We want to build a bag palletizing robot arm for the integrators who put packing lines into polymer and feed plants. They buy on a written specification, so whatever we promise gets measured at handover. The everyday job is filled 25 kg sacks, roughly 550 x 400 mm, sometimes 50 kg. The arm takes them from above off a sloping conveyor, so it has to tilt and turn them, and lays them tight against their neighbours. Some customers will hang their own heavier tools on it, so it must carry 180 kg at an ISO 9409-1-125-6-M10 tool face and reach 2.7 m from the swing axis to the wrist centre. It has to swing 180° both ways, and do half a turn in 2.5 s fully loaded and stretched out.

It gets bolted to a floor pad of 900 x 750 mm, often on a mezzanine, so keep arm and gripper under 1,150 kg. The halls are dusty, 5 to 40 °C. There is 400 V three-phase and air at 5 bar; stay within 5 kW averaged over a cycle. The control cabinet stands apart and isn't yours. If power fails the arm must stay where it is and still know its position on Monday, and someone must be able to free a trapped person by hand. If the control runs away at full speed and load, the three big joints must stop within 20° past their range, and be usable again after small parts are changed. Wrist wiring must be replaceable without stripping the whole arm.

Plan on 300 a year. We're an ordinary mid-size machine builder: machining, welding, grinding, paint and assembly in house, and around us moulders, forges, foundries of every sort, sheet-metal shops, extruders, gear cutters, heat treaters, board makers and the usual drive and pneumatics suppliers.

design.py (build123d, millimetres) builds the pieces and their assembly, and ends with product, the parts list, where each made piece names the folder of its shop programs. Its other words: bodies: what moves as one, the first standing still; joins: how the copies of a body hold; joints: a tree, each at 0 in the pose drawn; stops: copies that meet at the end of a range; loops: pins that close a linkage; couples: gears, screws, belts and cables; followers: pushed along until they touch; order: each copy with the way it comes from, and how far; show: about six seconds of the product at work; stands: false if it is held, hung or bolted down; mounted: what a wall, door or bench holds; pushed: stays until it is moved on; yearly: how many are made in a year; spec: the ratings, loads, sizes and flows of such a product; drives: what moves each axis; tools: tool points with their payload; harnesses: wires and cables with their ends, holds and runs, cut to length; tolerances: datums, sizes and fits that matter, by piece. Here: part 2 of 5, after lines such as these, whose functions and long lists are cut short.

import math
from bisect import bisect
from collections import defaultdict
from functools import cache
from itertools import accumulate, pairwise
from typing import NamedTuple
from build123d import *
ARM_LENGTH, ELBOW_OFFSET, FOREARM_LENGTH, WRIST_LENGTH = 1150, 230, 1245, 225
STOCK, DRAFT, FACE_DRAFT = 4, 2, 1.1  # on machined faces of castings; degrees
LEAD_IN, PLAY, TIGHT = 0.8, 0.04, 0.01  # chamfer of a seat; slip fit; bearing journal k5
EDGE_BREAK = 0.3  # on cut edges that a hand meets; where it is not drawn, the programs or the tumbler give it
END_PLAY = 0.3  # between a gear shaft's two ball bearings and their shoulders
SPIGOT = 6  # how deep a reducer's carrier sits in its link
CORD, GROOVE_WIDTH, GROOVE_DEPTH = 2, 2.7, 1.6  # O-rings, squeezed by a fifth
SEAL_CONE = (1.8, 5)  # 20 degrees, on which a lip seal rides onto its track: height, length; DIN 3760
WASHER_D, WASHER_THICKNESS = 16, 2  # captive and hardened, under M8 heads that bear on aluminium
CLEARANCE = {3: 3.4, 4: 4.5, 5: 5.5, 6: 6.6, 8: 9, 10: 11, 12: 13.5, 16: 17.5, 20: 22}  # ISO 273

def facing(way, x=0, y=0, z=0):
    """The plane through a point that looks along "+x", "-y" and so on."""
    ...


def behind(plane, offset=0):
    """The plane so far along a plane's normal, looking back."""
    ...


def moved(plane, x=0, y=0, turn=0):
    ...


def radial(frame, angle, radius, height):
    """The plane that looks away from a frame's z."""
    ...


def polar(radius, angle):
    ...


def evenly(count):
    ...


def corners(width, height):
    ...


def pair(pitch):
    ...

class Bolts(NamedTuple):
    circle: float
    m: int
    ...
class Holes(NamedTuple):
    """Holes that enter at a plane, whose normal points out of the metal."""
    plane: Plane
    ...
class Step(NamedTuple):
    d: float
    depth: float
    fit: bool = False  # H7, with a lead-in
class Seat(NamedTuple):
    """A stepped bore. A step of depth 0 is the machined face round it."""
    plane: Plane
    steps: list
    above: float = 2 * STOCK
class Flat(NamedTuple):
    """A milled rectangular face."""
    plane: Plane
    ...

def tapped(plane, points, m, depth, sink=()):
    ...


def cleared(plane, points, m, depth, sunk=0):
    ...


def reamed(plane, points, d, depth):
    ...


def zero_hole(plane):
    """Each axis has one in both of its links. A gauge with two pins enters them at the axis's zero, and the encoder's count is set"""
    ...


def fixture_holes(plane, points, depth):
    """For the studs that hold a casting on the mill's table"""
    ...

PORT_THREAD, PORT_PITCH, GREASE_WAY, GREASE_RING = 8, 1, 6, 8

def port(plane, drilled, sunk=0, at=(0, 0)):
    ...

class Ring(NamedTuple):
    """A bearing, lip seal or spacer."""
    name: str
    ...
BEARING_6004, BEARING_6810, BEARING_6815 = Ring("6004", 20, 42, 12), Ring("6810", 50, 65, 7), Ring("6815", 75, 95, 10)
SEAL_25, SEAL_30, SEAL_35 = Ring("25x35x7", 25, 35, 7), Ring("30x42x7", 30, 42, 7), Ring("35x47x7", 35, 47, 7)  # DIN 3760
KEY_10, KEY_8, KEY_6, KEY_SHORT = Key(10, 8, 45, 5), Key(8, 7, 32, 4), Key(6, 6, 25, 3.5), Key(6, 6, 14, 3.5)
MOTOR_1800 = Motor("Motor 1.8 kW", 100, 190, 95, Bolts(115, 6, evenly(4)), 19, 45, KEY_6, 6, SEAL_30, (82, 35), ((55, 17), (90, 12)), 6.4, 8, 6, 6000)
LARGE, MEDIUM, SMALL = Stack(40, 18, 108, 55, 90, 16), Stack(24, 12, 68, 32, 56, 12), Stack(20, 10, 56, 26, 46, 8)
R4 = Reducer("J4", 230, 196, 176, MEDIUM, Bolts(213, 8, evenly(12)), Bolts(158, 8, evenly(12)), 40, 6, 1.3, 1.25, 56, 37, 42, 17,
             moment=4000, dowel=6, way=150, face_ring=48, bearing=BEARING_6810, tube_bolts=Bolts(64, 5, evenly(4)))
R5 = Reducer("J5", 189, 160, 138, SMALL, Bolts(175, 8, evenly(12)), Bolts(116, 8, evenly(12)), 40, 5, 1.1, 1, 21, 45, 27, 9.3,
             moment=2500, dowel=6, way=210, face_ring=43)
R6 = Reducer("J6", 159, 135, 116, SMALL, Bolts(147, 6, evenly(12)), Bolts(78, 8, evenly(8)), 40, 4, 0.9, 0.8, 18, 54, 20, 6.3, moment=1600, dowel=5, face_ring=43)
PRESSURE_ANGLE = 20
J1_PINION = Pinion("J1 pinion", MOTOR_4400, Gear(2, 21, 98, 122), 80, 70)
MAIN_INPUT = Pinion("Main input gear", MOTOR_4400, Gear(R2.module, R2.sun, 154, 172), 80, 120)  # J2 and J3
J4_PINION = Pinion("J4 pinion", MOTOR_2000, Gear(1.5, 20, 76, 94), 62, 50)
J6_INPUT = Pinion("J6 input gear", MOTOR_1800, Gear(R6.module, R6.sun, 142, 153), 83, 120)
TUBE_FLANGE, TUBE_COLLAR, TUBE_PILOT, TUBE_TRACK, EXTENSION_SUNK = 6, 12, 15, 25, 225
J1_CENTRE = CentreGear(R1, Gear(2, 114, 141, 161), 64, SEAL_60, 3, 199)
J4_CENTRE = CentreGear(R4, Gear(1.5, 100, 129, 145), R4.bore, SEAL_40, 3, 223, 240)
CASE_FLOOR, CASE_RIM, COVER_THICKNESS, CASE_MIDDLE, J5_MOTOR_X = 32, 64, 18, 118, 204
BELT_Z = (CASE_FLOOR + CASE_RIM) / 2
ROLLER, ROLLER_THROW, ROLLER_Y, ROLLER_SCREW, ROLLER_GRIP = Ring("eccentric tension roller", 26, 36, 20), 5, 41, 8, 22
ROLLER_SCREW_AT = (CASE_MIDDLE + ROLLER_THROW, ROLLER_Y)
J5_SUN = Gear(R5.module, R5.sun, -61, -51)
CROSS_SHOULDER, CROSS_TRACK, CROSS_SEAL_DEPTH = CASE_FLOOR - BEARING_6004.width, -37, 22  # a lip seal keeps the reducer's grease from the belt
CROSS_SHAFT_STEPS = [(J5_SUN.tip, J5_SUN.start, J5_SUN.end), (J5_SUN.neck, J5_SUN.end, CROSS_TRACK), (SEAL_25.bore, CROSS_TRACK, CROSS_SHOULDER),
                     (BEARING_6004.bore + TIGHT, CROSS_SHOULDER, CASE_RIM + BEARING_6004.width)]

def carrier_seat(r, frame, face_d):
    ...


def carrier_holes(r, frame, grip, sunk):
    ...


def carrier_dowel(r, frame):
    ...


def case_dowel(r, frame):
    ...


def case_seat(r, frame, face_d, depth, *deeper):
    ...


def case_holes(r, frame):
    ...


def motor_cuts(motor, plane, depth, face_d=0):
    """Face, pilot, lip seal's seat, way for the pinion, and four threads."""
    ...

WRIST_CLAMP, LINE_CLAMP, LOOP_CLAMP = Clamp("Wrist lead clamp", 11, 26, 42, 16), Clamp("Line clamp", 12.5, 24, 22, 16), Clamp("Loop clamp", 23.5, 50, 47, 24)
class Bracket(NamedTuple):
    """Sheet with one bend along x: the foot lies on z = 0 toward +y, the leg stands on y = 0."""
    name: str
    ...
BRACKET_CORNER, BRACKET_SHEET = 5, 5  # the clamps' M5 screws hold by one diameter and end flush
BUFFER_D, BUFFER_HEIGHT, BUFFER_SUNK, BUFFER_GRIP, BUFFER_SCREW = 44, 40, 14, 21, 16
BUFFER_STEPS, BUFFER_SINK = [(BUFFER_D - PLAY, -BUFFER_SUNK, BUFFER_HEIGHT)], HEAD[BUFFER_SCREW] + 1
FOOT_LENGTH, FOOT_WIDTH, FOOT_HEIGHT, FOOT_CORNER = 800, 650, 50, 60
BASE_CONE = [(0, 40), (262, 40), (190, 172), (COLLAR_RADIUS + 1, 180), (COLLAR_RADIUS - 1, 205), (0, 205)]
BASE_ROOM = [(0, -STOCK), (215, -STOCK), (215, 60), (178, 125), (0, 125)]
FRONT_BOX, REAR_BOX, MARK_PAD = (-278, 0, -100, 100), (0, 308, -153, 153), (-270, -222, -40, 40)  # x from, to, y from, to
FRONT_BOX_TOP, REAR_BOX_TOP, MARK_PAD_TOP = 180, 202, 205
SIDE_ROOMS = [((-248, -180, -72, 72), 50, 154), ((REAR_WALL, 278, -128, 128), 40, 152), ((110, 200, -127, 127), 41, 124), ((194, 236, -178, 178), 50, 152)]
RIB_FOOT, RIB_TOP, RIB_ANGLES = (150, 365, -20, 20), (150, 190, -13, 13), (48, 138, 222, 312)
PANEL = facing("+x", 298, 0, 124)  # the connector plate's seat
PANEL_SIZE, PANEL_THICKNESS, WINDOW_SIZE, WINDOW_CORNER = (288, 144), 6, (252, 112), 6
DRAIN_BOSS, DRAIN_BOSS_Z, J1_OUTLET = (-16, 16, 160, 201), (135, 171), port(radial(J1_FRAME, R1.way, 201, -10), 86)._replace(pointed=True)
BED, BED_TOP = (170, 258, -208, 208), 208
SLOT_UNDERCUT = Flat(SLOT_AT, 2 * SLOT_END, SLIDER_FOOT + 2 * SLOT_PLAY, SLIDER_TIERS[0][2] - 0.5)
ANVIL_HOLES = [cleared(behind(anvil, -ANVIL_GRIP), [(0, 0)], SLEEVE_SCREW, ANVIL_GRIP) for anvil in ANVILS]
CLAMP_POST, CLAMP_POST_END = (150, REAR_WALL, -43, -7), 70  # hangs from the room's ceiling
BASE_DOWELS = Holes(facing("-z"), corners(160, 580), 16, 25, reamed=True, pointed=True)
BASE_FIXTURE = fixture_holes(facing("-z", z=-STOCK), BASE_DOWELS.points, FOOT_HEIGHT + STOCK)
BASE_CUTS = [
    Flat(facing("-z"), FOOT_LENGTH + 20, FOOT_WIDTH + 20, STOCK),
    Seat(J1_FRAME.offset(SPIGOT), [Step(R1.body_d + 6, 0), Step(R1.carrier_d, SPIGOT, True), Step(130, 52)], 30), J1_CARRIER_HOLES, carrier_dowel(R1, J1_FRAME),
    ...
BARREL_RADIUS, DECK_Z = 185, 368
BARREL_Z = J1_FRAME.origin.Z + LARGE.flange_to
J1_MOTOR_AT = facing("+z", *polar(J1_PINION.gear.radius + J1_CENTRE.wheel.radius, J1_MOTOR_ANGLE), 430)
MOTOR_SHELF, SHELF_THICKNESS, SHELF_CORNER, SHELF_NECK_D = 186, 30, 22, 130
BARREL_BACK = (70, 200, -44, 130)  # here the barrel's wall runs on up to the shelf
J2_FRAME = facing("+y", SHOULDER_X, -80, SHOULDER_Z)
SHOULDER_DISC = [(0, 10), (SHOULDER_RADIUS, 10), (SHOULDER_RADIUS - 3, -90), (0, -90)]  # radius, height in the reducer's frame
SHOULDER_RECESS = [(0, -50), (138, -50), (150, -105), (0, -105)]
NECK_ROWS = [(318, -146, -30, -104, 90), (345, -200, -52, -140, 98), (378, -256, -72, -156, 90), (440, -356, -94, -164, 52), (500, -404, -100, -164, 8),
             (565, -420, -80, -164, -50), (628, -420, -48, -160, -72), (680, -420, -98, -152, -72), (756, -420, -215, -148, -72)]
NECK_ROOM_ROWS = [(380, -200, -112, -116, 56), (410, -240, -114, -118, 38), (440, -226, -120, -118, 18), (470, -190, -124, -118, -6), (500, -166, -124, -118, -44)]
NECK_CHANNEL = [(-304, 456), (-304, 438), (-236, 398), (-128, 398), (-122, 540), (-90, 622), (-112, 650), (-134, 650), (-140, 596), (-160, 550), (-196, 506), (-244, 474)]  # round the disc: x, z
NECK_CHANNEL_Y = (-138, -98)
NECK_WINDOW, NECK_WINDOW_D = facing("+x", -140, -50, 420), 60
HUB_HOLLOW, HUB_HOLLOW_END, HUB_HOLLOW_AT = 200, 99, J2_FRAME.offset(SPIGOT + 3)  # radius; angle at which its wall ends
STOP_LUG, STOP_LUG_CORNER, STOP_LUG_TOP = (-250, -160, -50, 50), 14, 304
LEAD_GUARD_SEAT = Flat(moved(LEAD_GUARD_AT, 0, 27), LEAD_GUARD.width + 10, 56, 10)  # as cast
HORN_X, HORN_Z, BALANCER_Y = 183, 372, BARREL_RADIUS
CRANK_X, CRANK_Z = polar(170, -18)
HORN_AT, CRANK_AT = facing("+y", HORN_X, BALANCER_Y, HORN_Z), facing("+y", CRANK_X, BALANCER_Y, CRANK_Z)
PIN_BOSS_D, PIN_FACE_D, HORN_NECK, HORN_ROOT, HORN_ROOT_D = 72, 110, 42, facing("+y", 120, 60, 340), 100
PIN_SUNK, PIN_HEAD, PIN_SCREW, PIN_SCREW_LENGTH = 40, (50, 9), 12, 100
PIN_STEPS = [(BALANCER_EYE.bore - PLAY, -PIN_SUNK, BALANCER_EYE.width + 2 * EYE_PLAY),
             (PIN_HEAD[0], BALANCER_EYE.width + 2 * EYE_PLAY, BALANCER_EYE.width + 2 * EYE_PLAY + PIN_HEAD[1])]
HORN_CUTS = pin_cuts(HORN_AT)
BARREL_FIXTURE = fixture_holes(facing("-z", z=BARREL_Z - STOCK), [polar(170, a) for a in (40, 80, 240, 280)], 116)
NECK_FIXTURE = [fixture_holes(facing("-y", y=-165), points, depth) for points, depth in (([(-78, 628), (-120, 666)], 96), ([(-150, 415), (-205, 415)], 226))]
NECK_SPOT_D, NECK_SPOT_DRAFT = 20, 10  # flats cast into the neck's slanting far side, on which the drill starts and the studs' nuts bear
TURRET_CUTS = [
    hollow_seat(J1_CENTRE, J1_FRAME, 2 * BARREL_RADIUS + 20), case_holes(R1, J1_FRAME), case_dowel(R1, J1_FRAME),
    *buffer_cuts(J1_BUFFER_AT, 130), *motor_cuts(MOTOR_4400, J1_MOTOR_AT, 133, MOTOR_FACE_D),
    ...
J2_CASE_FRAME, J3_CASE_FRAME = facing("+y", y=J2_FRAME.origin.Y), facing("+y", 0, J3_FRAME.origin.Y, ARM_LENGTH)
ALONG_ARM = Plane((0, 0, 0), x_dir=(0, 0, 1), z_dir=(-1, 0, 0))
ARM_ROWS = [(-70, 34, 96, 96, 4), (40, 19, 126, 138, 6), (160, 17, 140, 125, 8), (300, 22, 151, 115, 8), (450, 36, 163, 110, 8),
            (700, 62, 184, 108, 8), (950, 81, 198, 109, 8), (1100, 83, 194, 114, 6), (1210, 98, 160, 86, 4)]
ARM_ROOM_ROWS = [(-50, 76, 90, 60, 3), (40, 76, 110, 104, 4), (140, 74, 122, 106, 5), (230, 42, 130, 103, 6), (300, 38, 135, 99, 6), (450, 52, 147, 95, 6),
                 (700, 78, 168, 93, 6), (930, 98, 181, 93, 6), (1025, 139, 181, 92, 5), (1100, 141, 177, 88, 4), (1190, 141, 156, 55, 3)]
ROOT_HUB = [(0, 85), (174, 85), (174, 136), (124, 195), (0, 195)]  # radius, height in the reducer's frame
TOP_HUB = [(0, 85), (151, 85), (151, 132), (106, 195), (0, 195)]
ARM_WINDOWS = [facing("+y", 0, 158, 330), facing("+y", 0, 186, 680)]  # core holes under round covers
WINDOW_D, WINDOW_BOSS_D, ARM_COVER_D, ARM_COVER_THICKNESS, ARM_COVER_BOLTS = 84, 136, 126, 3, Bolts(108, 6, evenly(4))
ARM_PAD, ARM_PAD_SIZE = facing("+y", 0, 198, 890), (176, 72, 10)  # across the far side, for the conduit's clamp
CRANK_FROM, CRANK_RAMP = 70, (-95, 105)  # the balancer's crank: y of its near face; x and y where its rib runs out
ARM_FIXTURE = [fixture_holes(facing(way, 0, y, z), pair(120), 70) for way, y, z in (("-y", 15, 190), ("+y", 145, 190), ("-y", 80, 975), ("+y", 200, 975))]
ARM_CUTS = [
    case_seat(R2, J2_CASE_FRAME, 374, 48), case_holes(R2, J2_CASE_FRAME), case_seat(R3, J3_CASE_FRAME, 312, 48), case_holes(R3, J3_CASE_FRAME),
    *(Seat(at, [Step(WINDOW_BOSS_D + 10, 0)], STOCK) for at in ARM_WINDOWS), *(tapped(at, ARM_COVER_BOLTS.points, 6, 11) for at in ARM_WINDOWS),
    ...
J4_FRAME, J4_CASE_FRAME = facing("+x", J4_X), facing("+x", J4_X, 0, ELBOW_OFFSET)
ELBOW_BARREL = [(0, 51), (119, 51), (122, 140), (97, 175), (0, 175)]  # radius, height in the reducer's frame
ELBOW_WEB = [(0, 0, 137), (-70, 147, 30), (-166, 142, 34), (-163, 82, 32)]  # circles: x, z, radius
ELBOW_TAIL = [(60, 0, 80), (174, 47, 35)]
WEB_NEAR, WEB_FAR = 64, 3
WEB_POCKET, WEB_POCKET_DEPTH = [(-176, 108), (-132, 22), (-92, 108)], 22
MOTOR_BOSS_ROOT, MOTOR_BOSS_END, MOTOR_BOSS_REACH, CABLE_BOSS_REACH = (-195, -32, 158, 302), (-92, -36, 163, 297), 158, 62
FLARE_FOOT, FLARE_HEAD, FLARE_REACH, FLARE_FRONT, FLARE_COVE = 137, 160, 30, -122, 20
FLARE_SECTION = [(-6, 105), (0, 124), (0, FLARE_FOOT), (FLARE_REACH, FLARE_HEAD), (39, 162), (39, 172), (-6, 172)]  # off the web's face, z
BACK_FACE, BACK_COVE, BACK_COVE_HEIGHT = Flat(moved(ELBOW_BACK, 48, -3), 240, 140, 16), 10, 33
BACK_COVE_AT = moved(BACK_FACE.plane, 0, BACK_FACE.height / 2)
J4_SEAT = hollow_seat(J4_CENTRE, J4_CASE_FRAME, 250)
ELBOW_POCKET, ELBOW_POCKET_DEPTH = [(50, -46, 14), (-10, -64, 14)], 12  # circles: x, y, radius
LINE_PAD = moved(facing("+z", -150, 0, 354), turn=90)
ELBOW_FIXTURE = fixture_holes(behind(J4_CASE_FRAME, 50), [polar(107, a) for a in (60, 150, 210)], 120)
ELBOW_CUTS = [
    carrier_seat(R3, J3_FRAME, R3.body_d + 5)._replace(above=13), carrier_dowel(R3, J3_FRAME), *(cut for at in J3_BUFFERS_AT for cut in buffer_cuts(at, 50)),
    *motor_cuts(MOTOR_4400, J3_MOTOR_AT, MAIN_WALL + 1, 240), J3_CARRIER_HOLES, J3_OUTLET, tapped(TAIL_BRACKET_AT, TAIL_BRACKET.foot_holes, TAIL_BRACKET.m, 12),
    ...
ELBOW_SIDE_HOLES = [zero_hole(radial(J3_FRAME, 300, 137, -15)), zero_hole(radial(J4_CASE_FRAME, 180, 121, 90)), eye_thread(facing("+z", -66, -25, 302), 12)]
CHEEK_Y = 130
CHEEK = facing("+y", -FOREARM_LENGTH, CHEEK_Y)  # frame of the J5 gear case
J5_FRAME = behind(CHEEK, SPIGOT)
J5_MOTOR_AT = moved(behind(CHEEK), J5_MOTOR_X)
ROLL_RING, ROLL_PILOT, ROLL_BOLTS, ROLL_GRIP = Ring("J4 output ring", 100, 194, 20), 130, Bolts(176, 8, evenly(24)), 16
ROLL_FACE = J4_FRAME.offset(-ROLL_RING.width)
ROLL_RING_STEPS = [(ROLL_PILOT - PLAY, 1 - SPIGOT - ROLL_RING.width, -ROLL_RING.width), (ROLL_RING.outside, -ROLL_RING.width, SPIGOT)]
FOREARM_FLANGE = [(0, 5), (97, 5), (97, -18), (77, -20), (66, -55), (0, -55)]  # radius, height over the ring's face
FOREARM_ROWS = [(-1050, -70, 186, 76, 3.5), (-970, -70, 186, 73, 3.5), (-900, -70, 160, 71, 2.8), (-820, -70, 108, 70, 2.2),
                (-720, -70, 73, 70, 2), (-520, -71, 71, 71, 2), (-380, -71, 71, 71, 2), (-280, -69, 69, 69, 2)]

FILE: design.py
FOREARM_ROOM_ROWS = [(-960, -5, 152, 58, 3), (-900, -56, 140, 59, 2.8), (-820, -58, 94, 58, 2.2), (-720, -58, 61, 58, 2),
                     (-520, -59, 59, 59, 2), (-380, -59, 59, 59, 2), (-240, -56, 56, 56, 2)]
# The J5 motor lies in a scoop. The wrist's load passes round its root, a wide cove that is sunk into the cheek, so that the face mill leaves no step
COVE_X, COVE_RADIUS, COVE_SUNK, SCOOP_WALL, SCOOP_LEAN = -979, 30, 2, 14, 11
COVE_Y = CHEEK_Y + COVE_SUNK - COVE_RADIUS
SCOOP = [(-923, -85, 5), (-967, -13, -5), (COVE_X, COVE_Y, COVE_RADIUS), (-1001, CHEEK_Y, -STOCK), (-1115, CHEEK_Y - STOCK - 5, 5), (-1115, -85, 5)]  # circles: x, y, radius
SCOOP_BACK = radial(moved(Plane.XY, COVE_X, COVE_Y), -SCOOP_LEAN, COVE_RADIUS + SCOOP_WALL, 0)
CHEEK_OUTLINE = [(0, 0, 89), (CASE_MIDDLE, 0, 89), (J5_MOTOR_X + 12, 0, 72)]  # circles in the gear case's frame
GEAR_ROOM = [(0, 0, 68), (CASE_MIDDLE, 0, 68), (J5_MOTOR_X, 0, 36)]
COVER_OUTLINE = [(x, y, r + 19) for x, y, r in GEAR_ROOM]
COVER_SEAL = [(x, y, r + 3) for x, y, r in GEAR_ROOM]  # middle of the O-ring's groove, inside all screws and dowels
COVER_SCREWS = [polar(78, 150), polar(78, 210), *((x, s * 78) for x in (0, 70, 124) for s in (1, -1)), (190, 57), (190, -57), (J5_MOTOR_X + 46, 0)]
COVER_DOWELS = [(-78, 0), (226, 40)]
COVER_SCREW, COVER_DOWEL, COVER_GRIP, COVER_EDGE = 5, 6, 12, 2
FLANGE_BACK = Ring("seat of the screw heads", 158, 200, 8)
J4_CARRIER_HOLES = carrier_holes(R4, Plane.XY, 11, ROLL_RING.width - 11)
J4_OUTLET = port(radial(Plane.XY, R4.way, ROLL_RING.outside / 2, -8), 19)._replace(pointed=True)
ROLL_RING_FRONT = behind(Plane.XY, -ROLL_RING.width)
ROLL_DOWEL = reamed(moved(ROLL_RING_FRONT, turn=180), ROLL_BOLTS.dowel_at, R4.dowel, R4.dowel)  # clocks the forearm
ROLL_RING_CUTS = [J4_CARRIER_HOLES, tapped(ROLL_RING_FRONT, ROLL_BOLTS.points, ROLL_BOLTS.m, 14), ROLL_DOWEL,
                  carrier_dowel(R4, Plane.XY), Holes(Plane.XY, [R4.way_at], GREASE_WAY, 8)]
ROLL_HOLES = cleared(behind(ROLL_FACE, -ROLL_GRIP), ROLL_BOLTS.points, ROLL_BOLTS.m, ROLL_GRIP + 1)
CHEEK_FIXTURE = fixture_holes(behind(CHEEK, -STOCK), [(x, s * z) for x, z in ((35, 78), (158, 70)) for s in (1, -1)], CASE_RIM + 2 * STOCK)
CHEEK_FIXTURE_HEADS = CHEEK_FIXTURE._replace(d=16, depth=12, pointed=True)
J5_CARRIER_HOLES = carrier_holes(R5, J5_FRAME, 17, 10)._replace(sink=(WASHER_D + 1, 10))
# The wrist's leads leave through a plate over a hand hole, through which their plugs are turned into the tube
HAND_HOLE_AT, HAND_HOLE_D, HAND_BOSS = facing("+z", -902, 30, 74), 70, [(0, 0), (52, 0), (60, -42), (0, -42)]
GLAND_PLATE_D, GLAND_PLATE_THICKNESS, GLAND_PLATE_BOLTS, GLAND_OFFSET = 100, 5, Bolts(86, 5, evenly(4)), -13
GLAND_GASKET, GLAND_PLATE_AT = 2, HAND_HOLE_AT.offset(1.6)  # the rubber beds on the face as cast
GLAND_AT, GLAND_THREAD, GLAND_PITCH = moved(GLAND_PLATE_AT.offset(GLAND_PLATE_THICKNESS), GLAND_OFFSET), 32, 1.5
GLAND_HOLE = Holes(Plane.XY.offset(GLAND_PLATE_THICKNESS), [(GLAND_OFFSET, 0)], GLAND_THREAD, GLAND_PLATE_THICKNESS, GLAND_PITCH, GLAND_PLATE_THICKNESS)
J5_INLET = port(radial(J5_FRAME, R5.way, CHEEK_OUTLINE[0][2], -10), 32)._replace(pointed=True)
CHEEK_TOP = facing("+z", -FOREARM_LENGTH, CHEEK_Y + CASE_RIM / 2, CHEEK_OUTLINE[0][2])
LOOP_HEADING = 28  # the loops of the gripper's lines bow toward the far side, with the slack for J5 and J6
LOOP_CLAMP_AT, CHEEK_CLAMP_AT = moved(CHEEK_TOP, 34, turn=LOOP_HEADING), moved(CHEEK_TOP, 108, -13, 95)
BAND, BAND_AT = Ring("142", 142.1, 145, 10), moved(facing("+x", -495), turn=-90)  # straps the lines to the tube
BAND_EYE = Pos(BAND.outside / 2 + 10, 0, BAND.width / 2) * Rot(17, 0, 0)
FOREARM_SIDE_HOLES = [tapped(HAND_HOLE_AT, GLAND_PLATE_BOLTS.points, GLAND_PLATE_BOLTS.m, 11), J5_INLET, LOOP_CLAMP.holes(LOOP_CLAMP_AT), LINE_CLAMP.holes(CHEEK_CLAMP_AT),
                      zero_hole(radial(ROLL_FACE, 180, 97, -ROLL_GRIP / 2)), zero_hole(radial(J5_FRAME, 270, CHEEK_OUTLINE[0][2], -12))]


def bearing_seat(plane, *deeper, play=0):
    return Seat(plane, [Step(BEARING_6004.outside, BEARING_6004.width + play, True), *deeper], 0)


FOREARM_CUTS = [
    Flat(moved(behind(CHEEK), 82), 356, 200, STOCK), Seat(J5_FRAME.offset(SPIGOT), [Step(R5.carrier_d, SPIGOT, True)], 0),
    Seat(J5_MOTOR_AT, [Step(MOTOR_1800.pilot, 5, True), Step(58, CASE_FLOOR + 5)], 0), tapped(J5_MOTOR_AT, MOTOR_1800.bolts.points, 6, 14),
    Flat(moved(CHEEK.offset(CASE_RIM), 100), 400, 200, STOCK),
    bearing_seat(CHEEK.offset(CASE_FLOOR), Step(SEAL_25.outside, CROSS_SEAL_DEPTH, True), Step(SEAL_25.bore + 4, CASE_FLOOR - SPIGOT + 1)),
    tapped(CHEEK.offset(CASE_FLOOR), [ROLLER_SCREW_AT], ROLLER_SCREW, 20), J5_CARRIER_HOLES,
    tapped(CHEEK.offset(CASE_RIM), COVER_SCREWS, COVER_SCREW, 12), Holes(CHEEK.offset(CASE_RIM), COVER_DOWELS, COVER_DOWEL, 10, reamed=True),
    carrier_dowel(R5, J5_FRAME), Holes(J5_FRAME, [R5.way_at], GREASE_WAY, 10),
    Seat(ROLL_FACE, [Step(204, 0), Step(ROLL_PILOT, SPIGOT, True)]), ROLL_HOLES, reamed(moved(ROLL_FACE, turn=180), ROLL_BOLTS.dowel_at, R4.dowel, R4.dowel + 2),
]
COVER_FACE = behind(Plane.XY, CASE_RIM)
COVER_HOLES = cleared(Plane.XY.offset(CASE_RIM + COVER_GRIP), COVER_SCREWS, COVER_SCREW, COVER_GRIP, COVER_THICKNESS - COVER_GRIP)
ROLLER_HATCH = Holes(Plane.XY.offset(CASE_RIM + COVER_THICKNESS), [ROLLER_SCREW_AT], GLAND_THREAD, COVER_THICKNESS, GLAND_PITCH, COVER_THICKNESS)
COVER_CUTS = [bearing_seat(COVER_FACE, Step(BEARING_6004.outside - 8, BEARING_6004.width + 1.5), play=END_PLAY),
              Holes(COVER_FACE, [(x, -y) for x, y in COVER_DOWELS], COVER_DOWEL, 8, reamed=True), COVER_HOLES]

# ---------------------------------------------------------------- wrist housing and tool flange

J5_CASE_FRAME = facing("-y", y=CHEEK_Y + SPIGOT)
FLANGE_D, FLANGE_THICKNESS = 160, 42
J6_CASE_FRAME = facing("-z", z=FLANGE_THICKNESS + SMALL.flange_to)
J6_FRAME = J6_CASE_FRAME.offset(WRIST_LENGTH)
WRIST_WALL = 85
J6_MOTOR_AT = behind(J6_FRAME, -WRIST_WALL)
WRIST_BARREL = [(0, 11), (74, 11), (74, -90), (0, -90)]  # radius, height in the J6 reducer's frame
WRIST_CUP = [(0, 41), (97, 41), (97, 75), (0, 75)]  # the same in the J5 reducer's
WRIST_BRIDGE, WRIST_BRIDGE_HALF = (10, 85, -128, -56), 66  # y from, to, z from, to
GUARD_PAD, GUARD_PAD_HALF = (-82, -50, -80, -54), 34
GUARD_AT = facing("-y", y=-78)
GUARD_OUTLINE, GUARD_THICKNESS = [(-42, -76), (50, -76), (58, -20), (54, 96), (22, 146), (-46, 146)], BRACKET_SHEET
GUARD_HOLES = tapped(GUARD_AT, [(-20, -66), (20, -66)], 6, 11)
GUARD_CLAMP = (0, 20)
J6_CARRIER_HOLES = carrier_holes(R6, J6_FRAME, 30, 51)
J5_OUTLET, J6_INLET = port(radial(J5_CASE_FRAME, 90, 97, 63), 40), port(facing("-x", -72, 0, -118), 55, 4)
J6_OUTLET = port(radial(Plane.XY, 120, FLANGE_D / 2, 24), 28)
WRIST_CUTS = [
    case_seat(R5, J5_CASE_FRAME, 204, 22), case_holes(R5, J5_CASE_FRAME), carrier_seat(R6, J6_FRAME, 164),
    Flat(moved(J6_MOTOR_AT, 0, -17), 170, 140), *motor_cuts(MOTOR_1800, J6_MOTOR_AT, WRIST_WALL + 1), J6_CARRIER_HOLES,
    Flat(moved(GUARD_AT, 0, -67), 90, 44, STOCK), J6_INLET, case_dowel(R5, J5_CASE_FRAME), carrier_dowel(R6, J6_FRAME),
]
WRIST_SIDE_HOLES = [GUARD_HOLES, J5_OUTLET, zero_hole(radial(J5_CASE_FRAME, 0, 97, 60)), zero_hole(radial(J6_FRAME, 0, 74, -10))]
# Tool face: ISO 9409-1-125-6-M10
TOOL_BOLTS, TOOL_PILOT, TOOL_PILOT_DEPTH, TOOL_DOWEL = Bolts(125, 10, evenly(6)), 80, 8, 10
TOOL_DOWEL_AT = (TOOL_BOLTS.circle / 2, 0)
FLANGE_SEATS = [case_seat(R6, J6_CASE_FRAME, FLANGE_D + 4, 23, Step(20, 29.5)), Seat(facing("-z"), [Step(TOOL_PILOT, TOOL_PILOT_DEPTH, True)], 0)]
FLANGE_HOLES = [case_holes(R6, J6_CASE_FRAME), tapped(facing("-z"), TOOL_BOLTS.points, TOOL_BOLTS.m, 18), Holes(facing("-z"), [TOOL_DOWEL_AT], TOOL_DOWEL, 12, reamed=True),
                case_dowel(R6, J6_CASE_FRAME), J6_OUTLET, zero_hole(radial(Plane.XY, 0, FLANGE_D / 2, 24))]

# ---------------------------------------------------------------- suction gripper, from the tool face down

PLATE_SIZE, PLATE_THICKNESS, PLATE_CORNER, PLATE_SPIGOT = (206, 206), 15, 12, 5
POST_D, POST_LENGTH, POST_SCREW, POST_THREAD, POSTS = 22, 165, 8, 20, corners(156, 110)
SHELL_TOP = -PLATE_THICKNESS - POST_LENGTH
SHELL_SIZE, SHELL_CORNER, SHELL_HEIGHT, SHELL_ROOF, SHELL_RIM = (230, 330), 80, 27, 16, 22
SKIRT_TOP = SHELL_TOP - SHELL_HEIGHT
SKIRT_HEIGHT, SKIRT_WALL, SKIRT_FLANGE, SKIRT_GROWTH = 58, 6, 5, (4, 10)  # beyond the shell's outline, at the top and at the lip: 350 x 250
# The ring backs the skirt's wall against the vacuum and carries the grid's edge. Sleeves stop it where the skirt's flange is squeezed by a fifth
RING_SLEEVE, RING_HEIGHT, RING_INSET = Ring("5.3x8x4", 5.3, 8, 4), 30, 3
RING_TOP = SKIRT_TOP - RING_SLEEVE.width
RING_SCREWS = corners(206, 130) + corners(166, 266) + pair(206) + [(0, 153), (0, -153)]
GRID_TOP = RING_TOP - RING_HEIGHT
GRID_THICKNESS, GRID_HOLE, GRID_PITCH = 3, 14, 20
# The fleece is squeezed between two grids in a rebate of the ring: the lower keeps the sack out, the upper backs it against the flow
FILTER_THICKNESS, REBATE_INSET, FILTER_SLEEVE = 3, 17, Ring("6.4x12x2", 6.4, 12, 2)
REBATE_DEPTH = FILTER_SLEEVE.width + GRID_THICKNESS
GRID_POSTS, GRID_SPACER = corners(60, 100), Ring("6.4x12x40", 6.4, 12, SHELL_TOP - SHELL_ROOF - GRID_TOP - REBATE_DEPTH)
BONDED_SEALS = {6: Ring("M6", 6.7, 11, 1), 8: Ring("M8", 8.7, 14, 1)}  # under the heads of screws that pass through the shell
GRID_HOLES = [(x, y) for x in range(-60, 61, GRID_PITCH) for y in range(-110, 111, GRID_PITCH) if all(math.dist((x, y), p) > 16 for p in GRID_POSTS)]
EJECTOR_SIZE, EJECTOR_Y, EJECTOR_SCREWS, SUCTION_PORT = (174, 44, 78), -98, pair(120), 25
EJECTOR_INLET_X, GAUGE_PORT_Z = -26, 16
VALVE_SHELF, VALVE_SHELF_THICKNESS, VALVE_SHELF_SCREWS = (-208, -72, -40, 40), 4, [(-88, -24), (-88, 24)]
VALVE_AT, VALVE_SIZE, SWITCH_AT, SWITCH_SIZE, UNIT_SCREWS = (-162, 18), (70, 32, 62), (-165, -22), (56, 26, 30), pair(36)
FITTING_LENGTH = 12
VALVE_TAPS = {use: facing("+x", VALVE_SIZE[0] / 2 + FITTING_LENGTH, 0, z) for use, z in (("outlet", -18), ("inlet", -36), ("coil", -54))}
SWITCH_TAPS = {"vacuum": facing("-z", z=-SWITCH_SIZE[2] - FITTING_LENGTH), "signal": facing("+x", SWITCH_SIZE[0] / 2 + FITTING_LENGTH, 0, -20)}
SIDE_GUARD = Bracket("Gripper guard", 84, 35, 85, 4, [(-24, 25), (24, 25)], [])
SIDE_GUARD_AT = moved(facing("-z", 52, -PLATE_SIZE[1] / 2, -PLATE_THICKNESS), turn=180)
GRIPPER_CLAMP_AT = moved(facing("+z", -72, 138, SHELL_TOP), turn=LOOP_HEADING)
PLATE_UNDERSIDE, SHELL_CEILING = facing("-z", z=-PLATE_THICKNESS), facing("-z", z=SHELL_TOP - SHELL_ROOF)
PLATE_CUTS = [
    cleared(Plane.XY, TOOL_BOLTS.points, TOOL_BOLTS.m, PLATE_THICKNESS), cleared(Plane.XY, POSTS, POST_SCREW, PLATE_THICKNESS),
    Holes(Plane.XY, [TOOL_DOWEL_AT], TOOL_DOWEL, PLATE_THICKNESS, reamed=True),
    tapped(PLATE_UNDERSIDE, VALVE_SHELF_SCREWS, 6, PLATE_THICKNESS + 2), tapped(SIDE_GUARD_AT, SIDE_GUARD.foot_holes, 6, PLATE_THICKNESS + 2),
]
EJECTOR_UNDERSIDE = moved(SHELL_CEILING, 0, -EJECTOR_Y)
SHELL_CUTS = [
    tapped(facing("-z", z=SKIRT_TOP), RING_SCREWS, 5, 12), cleared(SHELL_CEILING, POSTS, POST_SCREW, SHELL_ROOF),
    tapped(SHELL_CEILING, GRID_POSTS, 6, 9), cleared(EJECTOR_UNDERSIDE, EJECTOR_SCREWS, 6, SHELL_ROOF),
    Holes(EJECTOR_UNDERSIDE, [(0, 0)], SUCTION_PORT, SHELL_ROOF), LOOP_CLAMP.holes(GRIPPER_CLAMP_AT),
]
# The sack, section by section: depth under the skirt's lip, length, width, corner
SACK_ROWS = [(0, 262, 362, 95), (28, 335, 370, 100), (62, 470, 380, 85), (100, 548, 388, 62), (178, 566, 394, 56), (225, 552, 384, 62), (258, 480, 345, 85), (275, 300, 260, 110)]
SACK_SEAM = (4, 5)  # the fold along each side, where the sack is widest: how far it stands out, height

# ================================================================ sketches and features


def polygon(points, plane=Plane.XY, corner=0):
    face = Face(Wire.make_polygon(points))
    return plane * (face.fillet_2d(corner, face.vertices()) if corner else face)


def half_section(points, frame=Plane.XY, corner=0):
    """Radius and height about a frame's z, ready to revolve; corners off the axis may be rounded."""
    face = Face(Wire.make_polygon(points))
    if corner:
        face = face.fillet_2d(corner, [v for v in face.vertices() if v.X > 0])
    return frame.location * (Plane.XZ * face)


def axis_of(frame):
    return Axis(frame.origin, frame.z_dir)


def shaft_outline(steps, bore=0, edge=0.5):
    """Radius and height round a turned piece of steps (diameter, from, to), chamfered at both ends."""
    (r0, z0), *between, (r1, z1) = [(d / 2, z) for d, a, b in steps if b > a for z in (a, b)]
    return [(bore / 2, z0), (r0 - edge, z0), (r0, z0 + edge), *between, (r1, z1 - edge), (r1 - edge, z1), (bore / 2, z1)]


def ring_section(bore, outside, start, end):
    return half_section([(bore / 2, start), (outside / 2, start), (outside / 2, end), (bore / 2, end)])


def seal_cone(d, z, way=1):
    """What is turned off the edge of a lip seal's track that ends at z."""
    height, length = SEAL_CONE
    return half_section([(d / 2, z - way * length), (d / 2 + 1, z), (d / 2 - height, z)])


def block(limits, corner, plane=Plane.XY):
    x0, x1, y0, y1 = limits
    return polygon([(x0, y0), (x1, y0), (x1, y1), (x0, y1)], plane, corner)


def centred(size, corner=0, plane=Plane.XY):
    return block((-size[0] / 2, size[0] / 2, -size[1] / 2, size[1] / 2), corner, plane)


def circles(points, d, plane=Plane.XY):
    return [moved(plane, *p) * Face(Wire.make_circle(d / 2)) for p in points]


def hull(rounds, plane=Plane.XY):
    """The outline that a band takes round circles (x, y, radius), given anticlockwise; one of negative radius presses on its back."""
    sides = []
    for (x0, y0, r0), (x1, y1, r1) in zip(rounds, rounds[1:] + rounds[:1]):
        sides.append(math.degrees(math.atan2(y1 - y0, x1 - x0) - math.acos((r0 - r1) / math.hypot(x1 - x0, y1 - y0))))
    arcs = []
    for (x, y, r), before, after in zip(rounds, sides[-1:] + sides, sides):
        sweep = (after - before) % 360 - 360 * (r < 0)
        arcs.append(Edge.make_three_point_arc(*(Vector(x, y) + Vector(polar(r, before + sweep * k / 2)) for k in range(3))))
    lines = [Edge.make_line(a @ 1, b @ 0) for a, b in zip(arcs, arcs[1:] + arcs[:1])]
    return plane * Face(Wire([edge for both in zip(arcs, lines) for edge in both]))


def case_outline(rounds, plane=Plane.XY):
    """The outline round three circles in a row."""
    return hull([*rounds, rounds[1]], plane)


def shell_outline(grow, z):
    return centred([s + 2 * grow for s in SHELL_SIZE], SHELL_CORNER + grow, Plane.XY.offset(z))


def tooth_gaps(gear):
    """What the hob takes from a blank; a tooth stands on +x."""
    pressure = math.radians(PRESSURE_ANGLE)
    base, root, beyond = gear.radius * math.cos(pressure), gear.radius - 1.25 * gear.module, gear.tip / 2 + 0.1 * gear.module

    def half_tooth(r):
        a = math.acos(min(base / r, 1))
        return math.degrees((math.pi * gear.module / 2 - gear.backlash / 2) / (2 * gear.radius) + math.tan(pressure) - pressure - math.tan(a) + a)

    low, edges = max(base, root), []
    for k in range(gear.teeth):
        at = lambda r, side, tooth=k: polar(r, 360 * tooth / gear.teeth + side * half_tooth(r))
        edges += [Edge.make_line(at(root, -1), at(low, -1))] if low > root else []
        edges += [Edge.make_three_point_arc(at(low, -1), at(gear.radius, -1), at(beyond, -1)), Edge.make_line(at(beyond, -1), at(beyond, 1)),
                  Edge.make_three_point_arc(at(beyond, 1), at(gear.radius, 1), at(low, 1))]
        edges += [Edge.make_line(at(low, 1), at(root, 1))] if low > root else []
        edges.append(Edge.make_line(at(root, 1), at(root, -1, k + 1)))
    return Plane.XY.offset(gear.start) * Face(Wire.make_circle(beyond + 1), [Wire(edges)])


def link_section(x, y0, y1, half, n):
    """A superellipse across x, y0 to y1 wide; both halves lean in from z = 0 by the draft."""
    y, wide, edges = (y0 + y1) / 2, (y1 - y0) / 2, []
    for high in (half, -half):
        lean = math.tan(math.radians(DRAFT)) * half
        turns = [k * math.pi / 400 for k in range(401)]
        rise = [math.sin(t) ** (2 / n) if 0 < k < 400 else 0 for k, t in enumerate(turns)]
        fine = [Vector(x, y + (wide - lean * r) * math.copysign(abs(math.cos(t)) ** (2 / n), math.cos(t)), high * r) for t, r in zip(turns, rise)]
        run = [0, *accumulate((b - a).length for a, b in zip(fine, fine[1:]))]
        spots = [(bisect(run, s := run[-1] * k / 16) - 1, s) for k in range(1, 16)]
        points = [fine[0], *(fine[i] + (fine[i + 1] - fine[i]) * ((s - run[i]) / (run[i + 1] - run[i])) for i, s in spots), fine[-1]]
        ways = [Vector(0, -lean, way * high).normalized() * (run[-1] / 16) for way in (1, -1)]
        edges.append(Edge.make_spline(points, ways, parameters=list(range(17)), scale=False))
    return Face(Wire(edges))


def blended(rows, count=20):
    """Rows at even steps, on curves that pass through the given ones and never overshoot them."""
    steps = [b[0] - a[0] for a, b in zip(rows, rows[1:])]
    rates = [[(v - u) / h for u, v in zip(a, b)] for a, b, h in zip(rows, rows[1:], steps)]
    slopes = [rates[0], *([2 * p * q / (p + q) if p * q > 0 else 0 for p, q in zip(a, b)] for a, b in zip(rates, rates[1:])), rates[-1]]
    for i in range(count):
        x = rows[0][0] + i * sum(steps) / (count - 1)
        k = min(bisect([r[0] for r in rows], x), len(steps)) - 1
        t, h = (x - rows[k][0]) / steps[k], steps[k]
        yield [(1 + 2 * t) * (1 - t) ** 2 * a + t * (1 - t) ** 2 * h * p + t * t * (3 - 2 * t) * b + t * t * (t - 1) * h * q
               for a, b, p, q in zip(rows[k], rows[k + 1], slopes[k], slopes[k + 1])]


def link_sections(rows, plane=Plane.XY, count=20):
    return [plane * link_section(*row) for row in blended(rows, count)]


def seat_outline(seat):
    points, top = [(0, seat.above + 1)], seat.above + 1
    for d, depth, fit in seat.steps:
        mouth = min(top, 0)
        points += [(d / 2 + LEAD_IN, top), (d / 2 + LEAD_IN, mouth), (d / 2, mouth - LEAD_IN)] if fit else [(d / 2, top)]
        points.append((d / 2, -depth))
        top = -depth
    return [*dict.fromkeys(points), (0, top)]


def hole_outline(h):
    points = [(0, h.sink[1]), (h.sink[0] / 2, h.sink[1]), (h.sink[0] / 2, 0)] if h.sink else [(0, 0)]
    points += [(h.d / 2, 0), (h.d / 2, -h.depth)]
    if h.drilled > h.depth:
        points += [((h.d - h.pitch) / 2, -z) for z in (h.depth, h.drilled)]
    return [*points, (0, points[-1][1] - 0.3 * (h.d - h.pitch) * h.pointed)]


def machine(cuts):
    """Takes faces, seats and holes from the part that is being built."""
    for cut in cuts:
        if isinstance(cut, Flat):
            extrude(centred((cut.width, cut.height), cut.corner, cut.plane), cut.above + 1, dir=cut.plane.z_dir, mode=Mode.SUBTRACT)
        elif isinstance(cut, Seat):
            revolve(half_section(seat_outline(cut), cut.plane), axis_of(cut.plane), mode=Mode.SUBTRACT)
        else:
            hole = revolve(half_section(hole_outline(cut)), Axis.Z, mode=Mode.PRIVATE)
            with Locations(*(moved(cut.plane, *p) for p in cut.points)):
                add(hole, mode=Mode.SUBTRACT)


def cut_teeth(gear):
    extrude(tooth_gaps(gear), gear.end - gear.start, dir=(0, 0, 1), mode=Mode.SUBTRACT)


def keyway_reach(bore, key):
    return bore / 2 + key.height - key.sunk + 0.3


def cut_keyway(bore, key, start, end):
    extrude(block((0, keyway_reach(bore, key), -key.width / 2, key.width / 2), 0, Plane.XY.offset(start)), end - start, mode=Mode.SUBTRACT)


def keyseat(shaft_d, key, z):
    """The floor of a key's seat on the +x side of a shaft along z."""
    return Plane((shaft_d / 2 - key.sunk, 0, z), x_dir=(0, 0, 1), z_dir=(1, 0, 0))


def key_outline(key, plane=Plane.XY):
    return hull([(x, 0, key.width / 2) for x, _ in pair(key.length - key.width)], plane)


GEAR_KEYSEAT = keyseat(BEARING_6004.bore, KEY_SHORT, BELT_Z)

# ================================================================ cast links: as poured, their cored rooms, and as machined


@cache
def base_casting():
    with BuildPart() as base:
        extrude(centred((FOOT_LENGTH, FOOT_WIDTH), FOOT_CORNER, Plane.XY.offset(-STOCK)), FOOT_HEIGHT + STOCK, taper=DRAFT)
        fillet(base.edges().group_by(Axis.Z)[-1], 6)
        for limits, bottom, top in ((FRONT_BOX, 0, FRONT_BOX_TOP), (REAR_BOX, 0, REAR_BOX_TOP), (MARK_PAD, FRONT_BOX_TOP - 20, MARK_PAD_TOP), (BED, 0, BED_TOP)):
            extrude(block(limits, 12, Plane.XY.offset(bottom)), top - bottom, taper=FACE_DRAFT)
            fillet(base.edges().group_by(Axis.Z)[-1], 5)
        revolve(half_section(BASE_CONE), Axis.Z)
        for angle in RIB_ANGLES:
            foot, top = (moved(Plane.XY.offset(z), turn=angle) for z in (FOOT_HEIGHT - 2, FRONT_BOX_TOP - 2))
            loft([block(RIB_FOOT, 12, foot), block(RIB_TOP, 10, top)])
        bottom, top = DRAIN_BOSS_Z
        extrude(block(DRAIN_BOSS, 6, Plane.XY.offset(bottom)), top - bottom, taper=DRAFT)
    return base.part

@cache
def base_room():
    with BuildPart() as room:
        revolve(half_section(BASE_ROOM), Axis.Z)
        for limits, bottom, top in SIDE_ROOMS:
            extrude(block(limits, 12, Plane.XY.offset(bottom)), top - bottom)
        extrude(block(CLAMP_POST, 4, Plane.XY.offset(CLAMP_POST_END)), REAR_BOX_TOP, mode=Mode.SUBTRACT)
        extrude(centred(WINDOW_SIZE, WINDOW_CORNER, PANEL.offset(-42)), 56)
    return room.part


def make_base():
    with BuildPart() as base:
        add(base_casting())
        add(base_room(), mode=Mode.SUBTRACT)
        machine([*BASE_CUTS, SLOT_UNDERCUT, *ANVIL_HOLES, BASE_DOWELS, BASE_FIXTURE])
    return base.part


@cache
def turret_casting():
    with BuildPart() as turret:
        loft([block(row[1:], 20, Plane.XY.offset(row[0])) for row in blended(NECK_ROWS)])
        with BuildSketch(HUB_HOLLOW_AT):
            Circle(HUB_HOLLOW)
            Rectangle(HUB_HOLLOW + 10, 3 * HUB_HOLLOW, HUB_HOLLOW_END - 90, align=(Align.MAX, Align.CENTER))
        extrude(amount=BARREL_RADIUS, taper=-6, mode=Mode.SUBTRACT)
        revolve(half_section(SHOULDER_DISC, moved(J2_FRAME, turn=-90), 5), axis_of(J2_FRAME))
        machine([LEAD_GUARD_SEAT])
        studs = NECK_FIXTURE[1]
        spots = [circles([(0, 0)], NECK_SPOT_D, behind(moved(studs.plane, *p), -studs.depth))[0] for p in studs.points]
        extrude(spots, NECK_SPOT_D, taper=-NECK_SPOT_DRAFT, mode=Mode.SUBTRACT)
        revolve(half_section(SHOULDER_RECESS, J2_FRAME, 6), axis_of(J2_FRAME), mode=Mode.SUBTRACT)
        deck = DECK_Z + 3
        barrel = [(0, BARREL_Z - STOCK), (BARREL_RADIUS, BARREL_Z - STOCK), (BARREL_RADIUS - 3, deck - 18), (BARREL_RADIUS - 22, deck), (0, deck)]
        revolve(half_section(barrel), Axis.Z)
        extrude(block(STOP_LUG, STOP_LUG_CORNER, Plane.XY.offset(BARREL_Z - STOCK)), STOP_LUG_TOP - BARREL_Z + STOCK, taper=DRAFT)
        with BuildSketch(Plane.XY.offset(deck - 20)):
            add(block(BARREL_BACK, 12))
            Circle(BARREL_RADIUS - 4, mode=Mode.INTERSECT)
        extrude(amount=J1_MOTOR_AT.origin.Z - deck, taper=DRAFT)
        neck_end = circles([(0, 0)], PIN_BOSS_D, HORN_AT.offset(-HORN_NECK))
        loft(circles([(0, 0)], HORN_ROOT_D, HORN_ROOT) + neck_end)
        extrude(neck_end, HORN_NECK + STOCK)
        # The J1 motor's shelf stands on a neck round the pinion
        neck = [(0, -145), (44, -145), (SHELF_NECK_D / 2, -70), (SHELF_NECK_D / 2 + 12, -SHELF_THICKNESS), (0, -SHELF_THICKNESS)]
        revolve(half_section(neck, J1_MOTOR_AT), axis_of(J1_MOTOR_AT))
        extrude(centred((MOTOR_SHELF, MOTOR_SHELF), SHELF_CORNER, J1_MOTOR_AT.offset(-SHELF_THICKNESS)), SHELF_THICKNESS + STOCK, taper=DRAFT)
    return turret.part


@cache
def turret_room():
    with BuildPart() as room:
        loft([block(row[1:], 14, Plane.XY.offset(row[0])) for row in NECK_ROOM_ROWS], ruled=True)
        near, far = NECK_CHANNEL_Y
        extrude(polygon(NECK_CHANNEL, Plane.XZ.offset(-near), 7), far - near, dir=(0, 1, 0))
        extrude(circles([(0, 0)], NECK_WINDOW_D, NECK_WINDOW), 120)
    return room.part


def make_turret():
    with BuildPart() as turret:
        add(turret_casting())
        add(turret_room(), mode=Mode.SUBTRACT)
        machine([*TURRET_CUTS, *HORN_CUTS, BARREL_FIXTURE, *NECK_FIXTURE])
    return turret.part


def drum(outline, frame, corner=0, seam=90):
    """A round body whose axis lies in the parting, a frame's x = 0; its ends lean in from there."""
    start, *_, end = sorted(z for _, z in outline)
    reach = max(r for r, _ in outline) + 1
    lean = reach * math.tan(math.radians(FACE_DRAFT))
    with BuildPart() as body:
        revolve(half_section([(r, z - (z == start) + (z == end)) for r, z in outline], moved(frame, turn=seam), corner), axis_of(frame))
        ends = [(0, start), (reach, start + lean), (reach, end - lean), (0, end), (-reach, end - lean), (-reach, start + lean)]
        extrude(half_section(ends, frame), reach, both=True, mode=Mode.INTERSECT)
    return body.part


def boss(d, depth, stock=STOCK):
    """The outline of a pad with stock on its face and a flank of 45 degrees."""
    return [(0, stock), (d / 2, stock), (d / 2 + depth, stock - depth), (0, stock - depth)]


def crank_rib():
    """Runs across the back of the root hub and ends round the balancer's pin; its faces lean in from the parting."""
    face, r, (x, y) = BALANCER_Y + STOCK, PIN_BOSS_D / 2, CRANK_RAMP
    rise, spread = (CRANK_X * math.tan(math.radians(a)) for a in (FACE_DRAFT, DRAFT))
    with BuildPart() as rib:
        plan = [(0, CRANK_FROM), (2 * CRANK_X, CRANK_FROM + 2 * spread), (2 * CRANK_X, face - rise), (0, face + rise), (x, y), (x, CRANK_FROM + spread)]
        extrude(polygon(plan, Plane.XY.offset(CRANK_Z)), PIN_BOSS_D, both=True)
        extrude(case_outline([(x, CRANK_Z, r), (0, CRANK_Z, r + spread), (CRANK_X, CRANK_Z, r)], Plane.XZ), 2 * face, both=True, mode=Mode.INTERSECT)
    return rib.part


@cache
def lower_arm_casting():
    with BuildPart() as arm:
        loft(link_sections(ARM_ROWS, ALONG_ARM))
        add(drum(ROOT_HUB, J2_CASE_FRAME, 5))
        add(drum(TOP_HUB, J3_CASE_FRAME, 5, seam=-90))
        add(crank_rib())
        add([drum(boss(WINDOW_BOSS_D, 20), window) for window in ARM_WINDOWS])
        length, width, depth = ARM_PAD_SIZE
        flank = boss(width, depth + STOCK)[1:3]
        extrude(half_section(flank + [(-x, z) for x, z in flank[::-1]], moved(ARM_PAD, turn=90)), length / 2, both=True, taper=FACE_DRAFT)
    return arm.part


@cache
def lower_arm_room():
    with BuildPart() as room:
        loft(link_sections(ARM_ROOM_ROWS, ALONG_ARM, 28))
        for window in ARM_WINDOWS:
            extrude(circles([(0, 0)], WINDOW_D, window.offset(-50)), 50 + 2 * STOCK)
    return room.part


def make_lower_arm():
    with BuildPart() as arm:
        add(lower_arm_casting())
        add(lower_arm_room(), mode=Mode.SUBTRACT)
        machine(ARM_CUTS + ARM_FIXTURE)
    return arm.part


def web_sections(outline, reach):
    """An outline on the elbow's parting, and what the draft leaves of it so far toward the near side."""
    lean = abs(reach) * math.tan(math.radians(DRAFT))
    return [hull(outline, Plane.XZ), hull([(x, z, r - lean) for x, z, r in outline], Plane.XZ.offset(reach))]


def web_flare(side, face):
    """Widens one side of the web, from a cove on its face to a cove under the motor boss."""
    with BuildPart() as flare:
        with BuildSketch(Plane.YZ.offset(FLARE_FRONT)) as section:
            add(polygon([(side * (face + y), z) for y, z in FLARE_SECTION[::side]]))
            fillet(section.vertices().filter_by_position(Axis.Y, FLARE_FOOT - 1, FLARE_HEAD + 1), FLARE_COVE)
        extrude(amount=ELBOW_WEB[0][2] - FLARE_FRONT)
        loft(web_sections(ELBOW_WEB, -side * MOTOR_BOSS_REACH), mode=Mode.INTERSECT)
    return flare.part


@cache
def elbow_casting():
    with BuildPart() as elbow:
        for outline in (ELBOW_WEB, ELBOW_TAIL):
            for reach in (WEB_NEAR, -WEB_FAR):
                loft(web_sections(outline, reach))
        fillet(elbow.faces().sort_by(Axis.Y)[0].edges(), 5)
        add([web_flare(-1, WEB_NEAR), web_flare(1, WEB_FAR)])
        extrude(polygon(WEB_POCKET, Plane.XZ.offset(WEB_NEAR - WEB_POCKET_DEPTH), 8), WEB_POCKET_DEPTH + 1, dir=(0, -1, 0), taper=-5, mode=Mode.SUBTRACT)
        add(drum(ELBOW_BARREL, J4_CASE_FRAME, 5))
        root = block(MOTOR_BOSS_ROOT, 6, Plane.XZ)
        loft([root, block(MOTOR_BOSS_END, 5, Plane.XZ.offset(MOTOR_BOSS_REACH))])
        loft([root, block(MOTOR_BOSS_END, 5, Plane.XZ.offset(-CABLE_BOSS_REACH))])
        add(drum(boss(42, 15), LINE_PAD))
    return elbow.part


def elbow_pocket():
    floor = J4_SEAT.plane.offset(-J4_SEAT.steps[2].depth)
    with BuildPart() as pocket:
        extrude(hull(ELBOW_POCKET, floor.offset(2 * STOCK)), 2 * STOCK + ELBOW_POCKET_DEPTH, dir=-floor.z_dir, taper=DRAFT)
        fillet(pocket.faces().sort_by(Axis.X)[-1].edges(), 5)
    return pocket.part


def make_elbow_housing():
    with BuildPart() as elbow:
        add(elbow_casting())
        add(elbow_pocket(), mode=Mode.SUBTRACT)
        with BuildSketch(radial(BACK_COVE_AT, 0, 0, 0)):
            with Locations((0, -BACK_COVE_HEIGHT)):
                SlotOverall(2 * BACK_COVE_HEIGHT, 2 * BACK_COVE, rotation=90)
        extrude(amount=BACK_FACE.width / 2, both=True, mode=Mode.SUBTRACT)
        machine([*ELBOW_CUTS, *ELBOW_SIDE_HOLES, ELBOW_FIXTURE])
    return elbow.part


@cache
def forearm_casting():
    with BuildPart() as forearm:
        loft(link_sections(FOREARM_ROWS))
        extrude(case_outline(CHEEK_OUTLINE, CHEEK.offset(1 - STOCK)), CASE_RIM + 2 * STOCK - 1)
        add(drum(FOREARM_FLANGE, moved(ROLL_FACE, turn=90), seam=0))
        revolve(half_section(HAND_BOSS, HAND_HOLE_AT), axis_of(HAND_HOLE_AT))
        extrude(hull(SCOOP), 100, both=True, mode=Mode.SUBTRACT)
    return forearm.part


@cache
def forearm_room():
    with BuildPart() as room:
        loft(link_sections(FOREARM_ROOM_ROWS))
        split(bisect_by=SCOOP_BACK)
        extrude(circles([(0, 0)], HAND_HOLE_D, HAND_HOLE_AT.offset(-50)), 50 + 2 * STOCK)
    return room.part


def make_forearm():
    with BuildPart() as forearm:
        add(forearm_casting())
        add(forearm_room(), mode=Mode.SUBTRACT)
        extrude(case_outline(GEAR_ROOM, CHEEK.offset(CASE_FLOOR)), CASE_RIM, mode=Mode.SUBTRACT)
        with Locations(ROLL_HOLES.plane):
            add(make_ring(*FLANGE_BACK[1:]), mode=Mode.SUBTRACT)
        machine([*FOREARM_CUTS, *FOREARM_SIDE_HOLES, CHEEK_FIXTURE, CHEEK_FIXTURE_HEADS])
    return forearm.part


@cache
def wrist_casting():
    with BuildPart() as wrist:
        add([drum(WRIST_BARREL, J6_FRAME, 5, seam=-90), drum(WRIST_CUP, J5_CASE_FRAME, 5, seam=-90)])
        extrude(block(WRIST_BRIDGE, 12, Plane.YZ), WRIST_BRIDGE_HALF, both=True, taper=DRAFT)
        extrude(block(GUARD_PAD, 3, Plane.YZ), GUARD_PAD_HALF, both=True, taper=DRAFT)
    return wrist.part


def make_wrist_housing():
    with BuildPart() as wrist:
        add(wrist_casting())
        machine(WRIST_CUTS + WRIST_SIDE_HOLES)
    return wrist.part


# ================================================================ turned and milled pieces


def make_gear_case_cover():
    with BuildPart() as cover:
        extrude(case_outline(COVER_OUTLINE, Plane.XY.offset(CASE_RIM)), COVER_THICKNESS)
        chamfer(cover.edges().group_by(Axis.Z)[-1], COVER_EDGE)
        wide, narrow = (case_outline([(x, y, r + side) for x, y, r in COVER_SEAL], Plane.XY.offset(CASE_RIM)) for side in (GROOVE_WIDTH / 2, -GROOVE_WIDTH / 2))
        extrude(wide - narrow, GROOVE_DEPTH, dir=(0, 0, 1), mode=Mode.SUBTRACT)
        machine([*COVER_CUTS, ROLLER_HATCH])
    return cover.part


def make_tool_flange():
    with BuildPart() as flange:
        revolve(half_section(shaft_outline([(FLANGE_D, 0, FLANGE_THICKNESS)])), Axis.Z)
        machine(FLANGE_SEATS + FLANGE_HOLES)
    return flange.part


def make_j4_output_ring():
    with BuildPart() as ring:
        revolve(half_section(shaft_outline(ROLL_RING_STEPS, ROLL_RING.bore)), Axis.Z)
        machine([carrier_seat(R4, Plane.XY, ROLL_RING.outside + 4), *ROLL_RING_CUTS, J4_OUTLET])
    return ring.part


def make_balancer_pin():
    with BuildPart() as pin:
        revolve(half_section(shaft_outline(PIN_STEPS, CLEARANCE[PIN_SCREW], LEAD_IN)), Axis.Z)
    return pin.part


def make_stop_buffer():
    with BuildPart() as buffer:
        revolve(half_section(shaft_outline(BUFFER_STEPS, CLEARANCE[BUFFER_SCREW], LEAD_IN)), Axis.Z)
        extrude(circles([(0, 0)], BUFFER_SINK, Plane.XY.offset(BUFFER_GRIP)), BUFFER_HEIGHT, mode=Mode.SUBTRACT)
    return buffer.part


def pinion(p):
    motor = p.motor
    with BuildPart() as gear:
        revolve(half_section(shaft_outline(p.steps, CLEARANCE[motor.end_thread])), Axis.Z)
        if p.sealed:
            revolve(seal_cone(motor.seal.bore, p.hub_end), Axis.Z, mode=Mode.SUBTRACT)
        machine([Seat(facing("-z", z=p.hub_start), [Step(motor.shaft_d, motor.shaft_length - p.hub_start, True)], 0)])
        revolve(ring_section(0, *p.run_out), Axis.Z, mode=Mode.SUBTRACT)
        cut_keyway(motor.shaft_d, motor.key, p.hub_start, p.run_out[1])
        cut_teeth(p.gear)
    return gear.part


def make_j1_pinion():
    return pinion(J1_PINION)


def make_main_input_gear():
    return pinion(MAIN_INPUT)


def make_j4_pinion():
    return pinion(J4_PINION)


def make_j6_input_gear():
    return pinion(J6_INPUT)


def centre_gear(c):
    with BuildPart() as cluster:
        revolve(half_section(shaft_outline(c.steps, c.bore)), Axis.Z)
        cut_teeth(c.sun)
        cut_teeth(c.wheel)
    return cluster.part


def make_j1_centre_gear():
    return centre_gear(J1_CENTRE)


def make_j4_centre_gear():
    return centre_gear(J4_CENTRE)


def make_cross_shaft():
    with BuildPart() as shaft:
        revolve(half_section(shaft_outline(CROSS_SHAFT_STEPS)), Axis.Z)
        revolve(seal_cone(SEAL_25.bore, CROSS_TRACK, -1), Axis.Z, mode=Mode.SUBTRACT)
        extrude(key_outline(KEY_SHORT, GEAR_KEYSEAT), KEY_SHORT.height, mode=Mode.SUBTRACT)
        cut_teeth(J5_SUN)
    return shaft.part


def tube_holes(c):
    return cleared(facing("-z", z=-TUBE_FLANGE), c.reducer.tube_bolts.points, c.reducer.tube_bolts.m, TUBE_FLANGE)


def cable_tube(c):
    with BuildPart() as tube:
        revolve(half_section(list(dict.fromkeys(shaft_outline(c.tube_steps, c.tube_bore)))), Axis.Z)
        revolve(seal_cone(c.tube_seal.bore, c.tube_end), Axis.Z, mode=Mode.SUBTRACT)
        machine([tube_holes(c)])
    return tube.part


def make_j1_cable_tube():
    return cable_tube(J1_CENTRE)


def make_j4_cable_tube():
    return cable_tube(J4_CENTRE)


def make_gripper_plate():
    with BuildPart() as plate:
        extrude(centred(PLATE_SIZE, PLATE_CORNER), -PLATE_THICKNESS)
        chamfer(plate.edges().filter_by(Plane.XY), EDGE_BREAK)
        extrude(circles([(0, 0)], TOOL_PILOT - PLAY), PLATE_SPIGOT)
        chamfer(plate.edges().group_by(Axis.Z)[-1], LEAD_IN)
        machine(PLATE_CUTS)
    return plate.part


POST_HOLES = [tapped(facing("+z", z=POST_LENGTH), [(0, 0)], POST_SCREW, POST_THREAD), tapped(facing("-z"), [(0, 0)], POST_SCREW, POST_THREAD)]


def make_gripper_post():
    with BuildPart() as post:
        revolve(half_section(shaft_outline([(POST_D, 0, POST_LENGTH)])), Axis.Z)
        machine(POST_HOLES)
    return post.part


def make_suction_shell():
    with BuildPart() as shell:
        extrude(shell_outline(0, SKIRT_TOP), SHELL_HEIGHT)
        chamfer(shell.edges().filter_by(Plane.XY), EDGE_BREAK)
        extrude(shell_outline(-SHELL_RIM, SKIRT_TOP), SHELL_HEIGHT - SHELL_ROOF, mode=Mode.SUBTRACT)
        machine(SHELL_CUTS)
    return shell.part


RING_HOLES = cleared(facing("-z"), RING_SCREWS, 5, RING_HEIGHT)


def make_skirt_ring():
    with BuildPart() as ring:
        extrude(shell_outline(-RING_INSET, 0), RING_HEIGHT)
        extrude(shell_outline(-SHELL_RIM, 0), RING_HEIGHT, mode=Mode.SUBTRACT)
        extrude(shell_outline(-REBATE_INSET, 0), REBATE_DEPTH, mode=Mode.SUBTRACT)
        machine([RING_HOLES])
    return ring.part


def skirt_sections(inside):
    """Top and lip of the skirt's outer or inner face."""
    top, lip = (grow - SKIRT_WALL * inside for grow in SKIRT_GROWTH)
    return [shell_outline(top, SKIRT_TOP - SKIRT_FLANGE * inside), shell_outline(lip, SKIRT_TOP - SKIRT_HEIGHT)]


def make_suction_skirt():
    with BuildPart() as skirt:
        loft(skirt_sections(inside=False))
        loft(skirt_sections(inside=True), mode=Mode.SUBTRACT)
        extrude(shell_outline(-SHELL_RIM, SKIRT_TOP), -SKIRT_FLANGE, mode=Mode.SUBTRACT)
        extrude(circles(RING_SCREWS, RING_SLEEVE.outside, Plane.XY.offset(SKIRT_TOP)), -SKIRT_FLANGE, mode=Mode.SUBTRACT)
    return skirt.part


# ================================================================ pieces cut from sheet, each lying on z = 0


def round_cover(d, thickness, bolts, *holes):
    with BuildPart() as cover:
        extrude(circles([(0, 0)], d), thickness)
        extrude(circles(bolts.points, CLEARANCE[bolts.m]), thickness, mode=Mode.SUBTRACT)
        machine(holes)
    return cover.part


def make_arm_cover():
    return round_cover(ARM_COVER_D, ARM_COVER_THICKNESS, ARM_COVER_BOLTS)
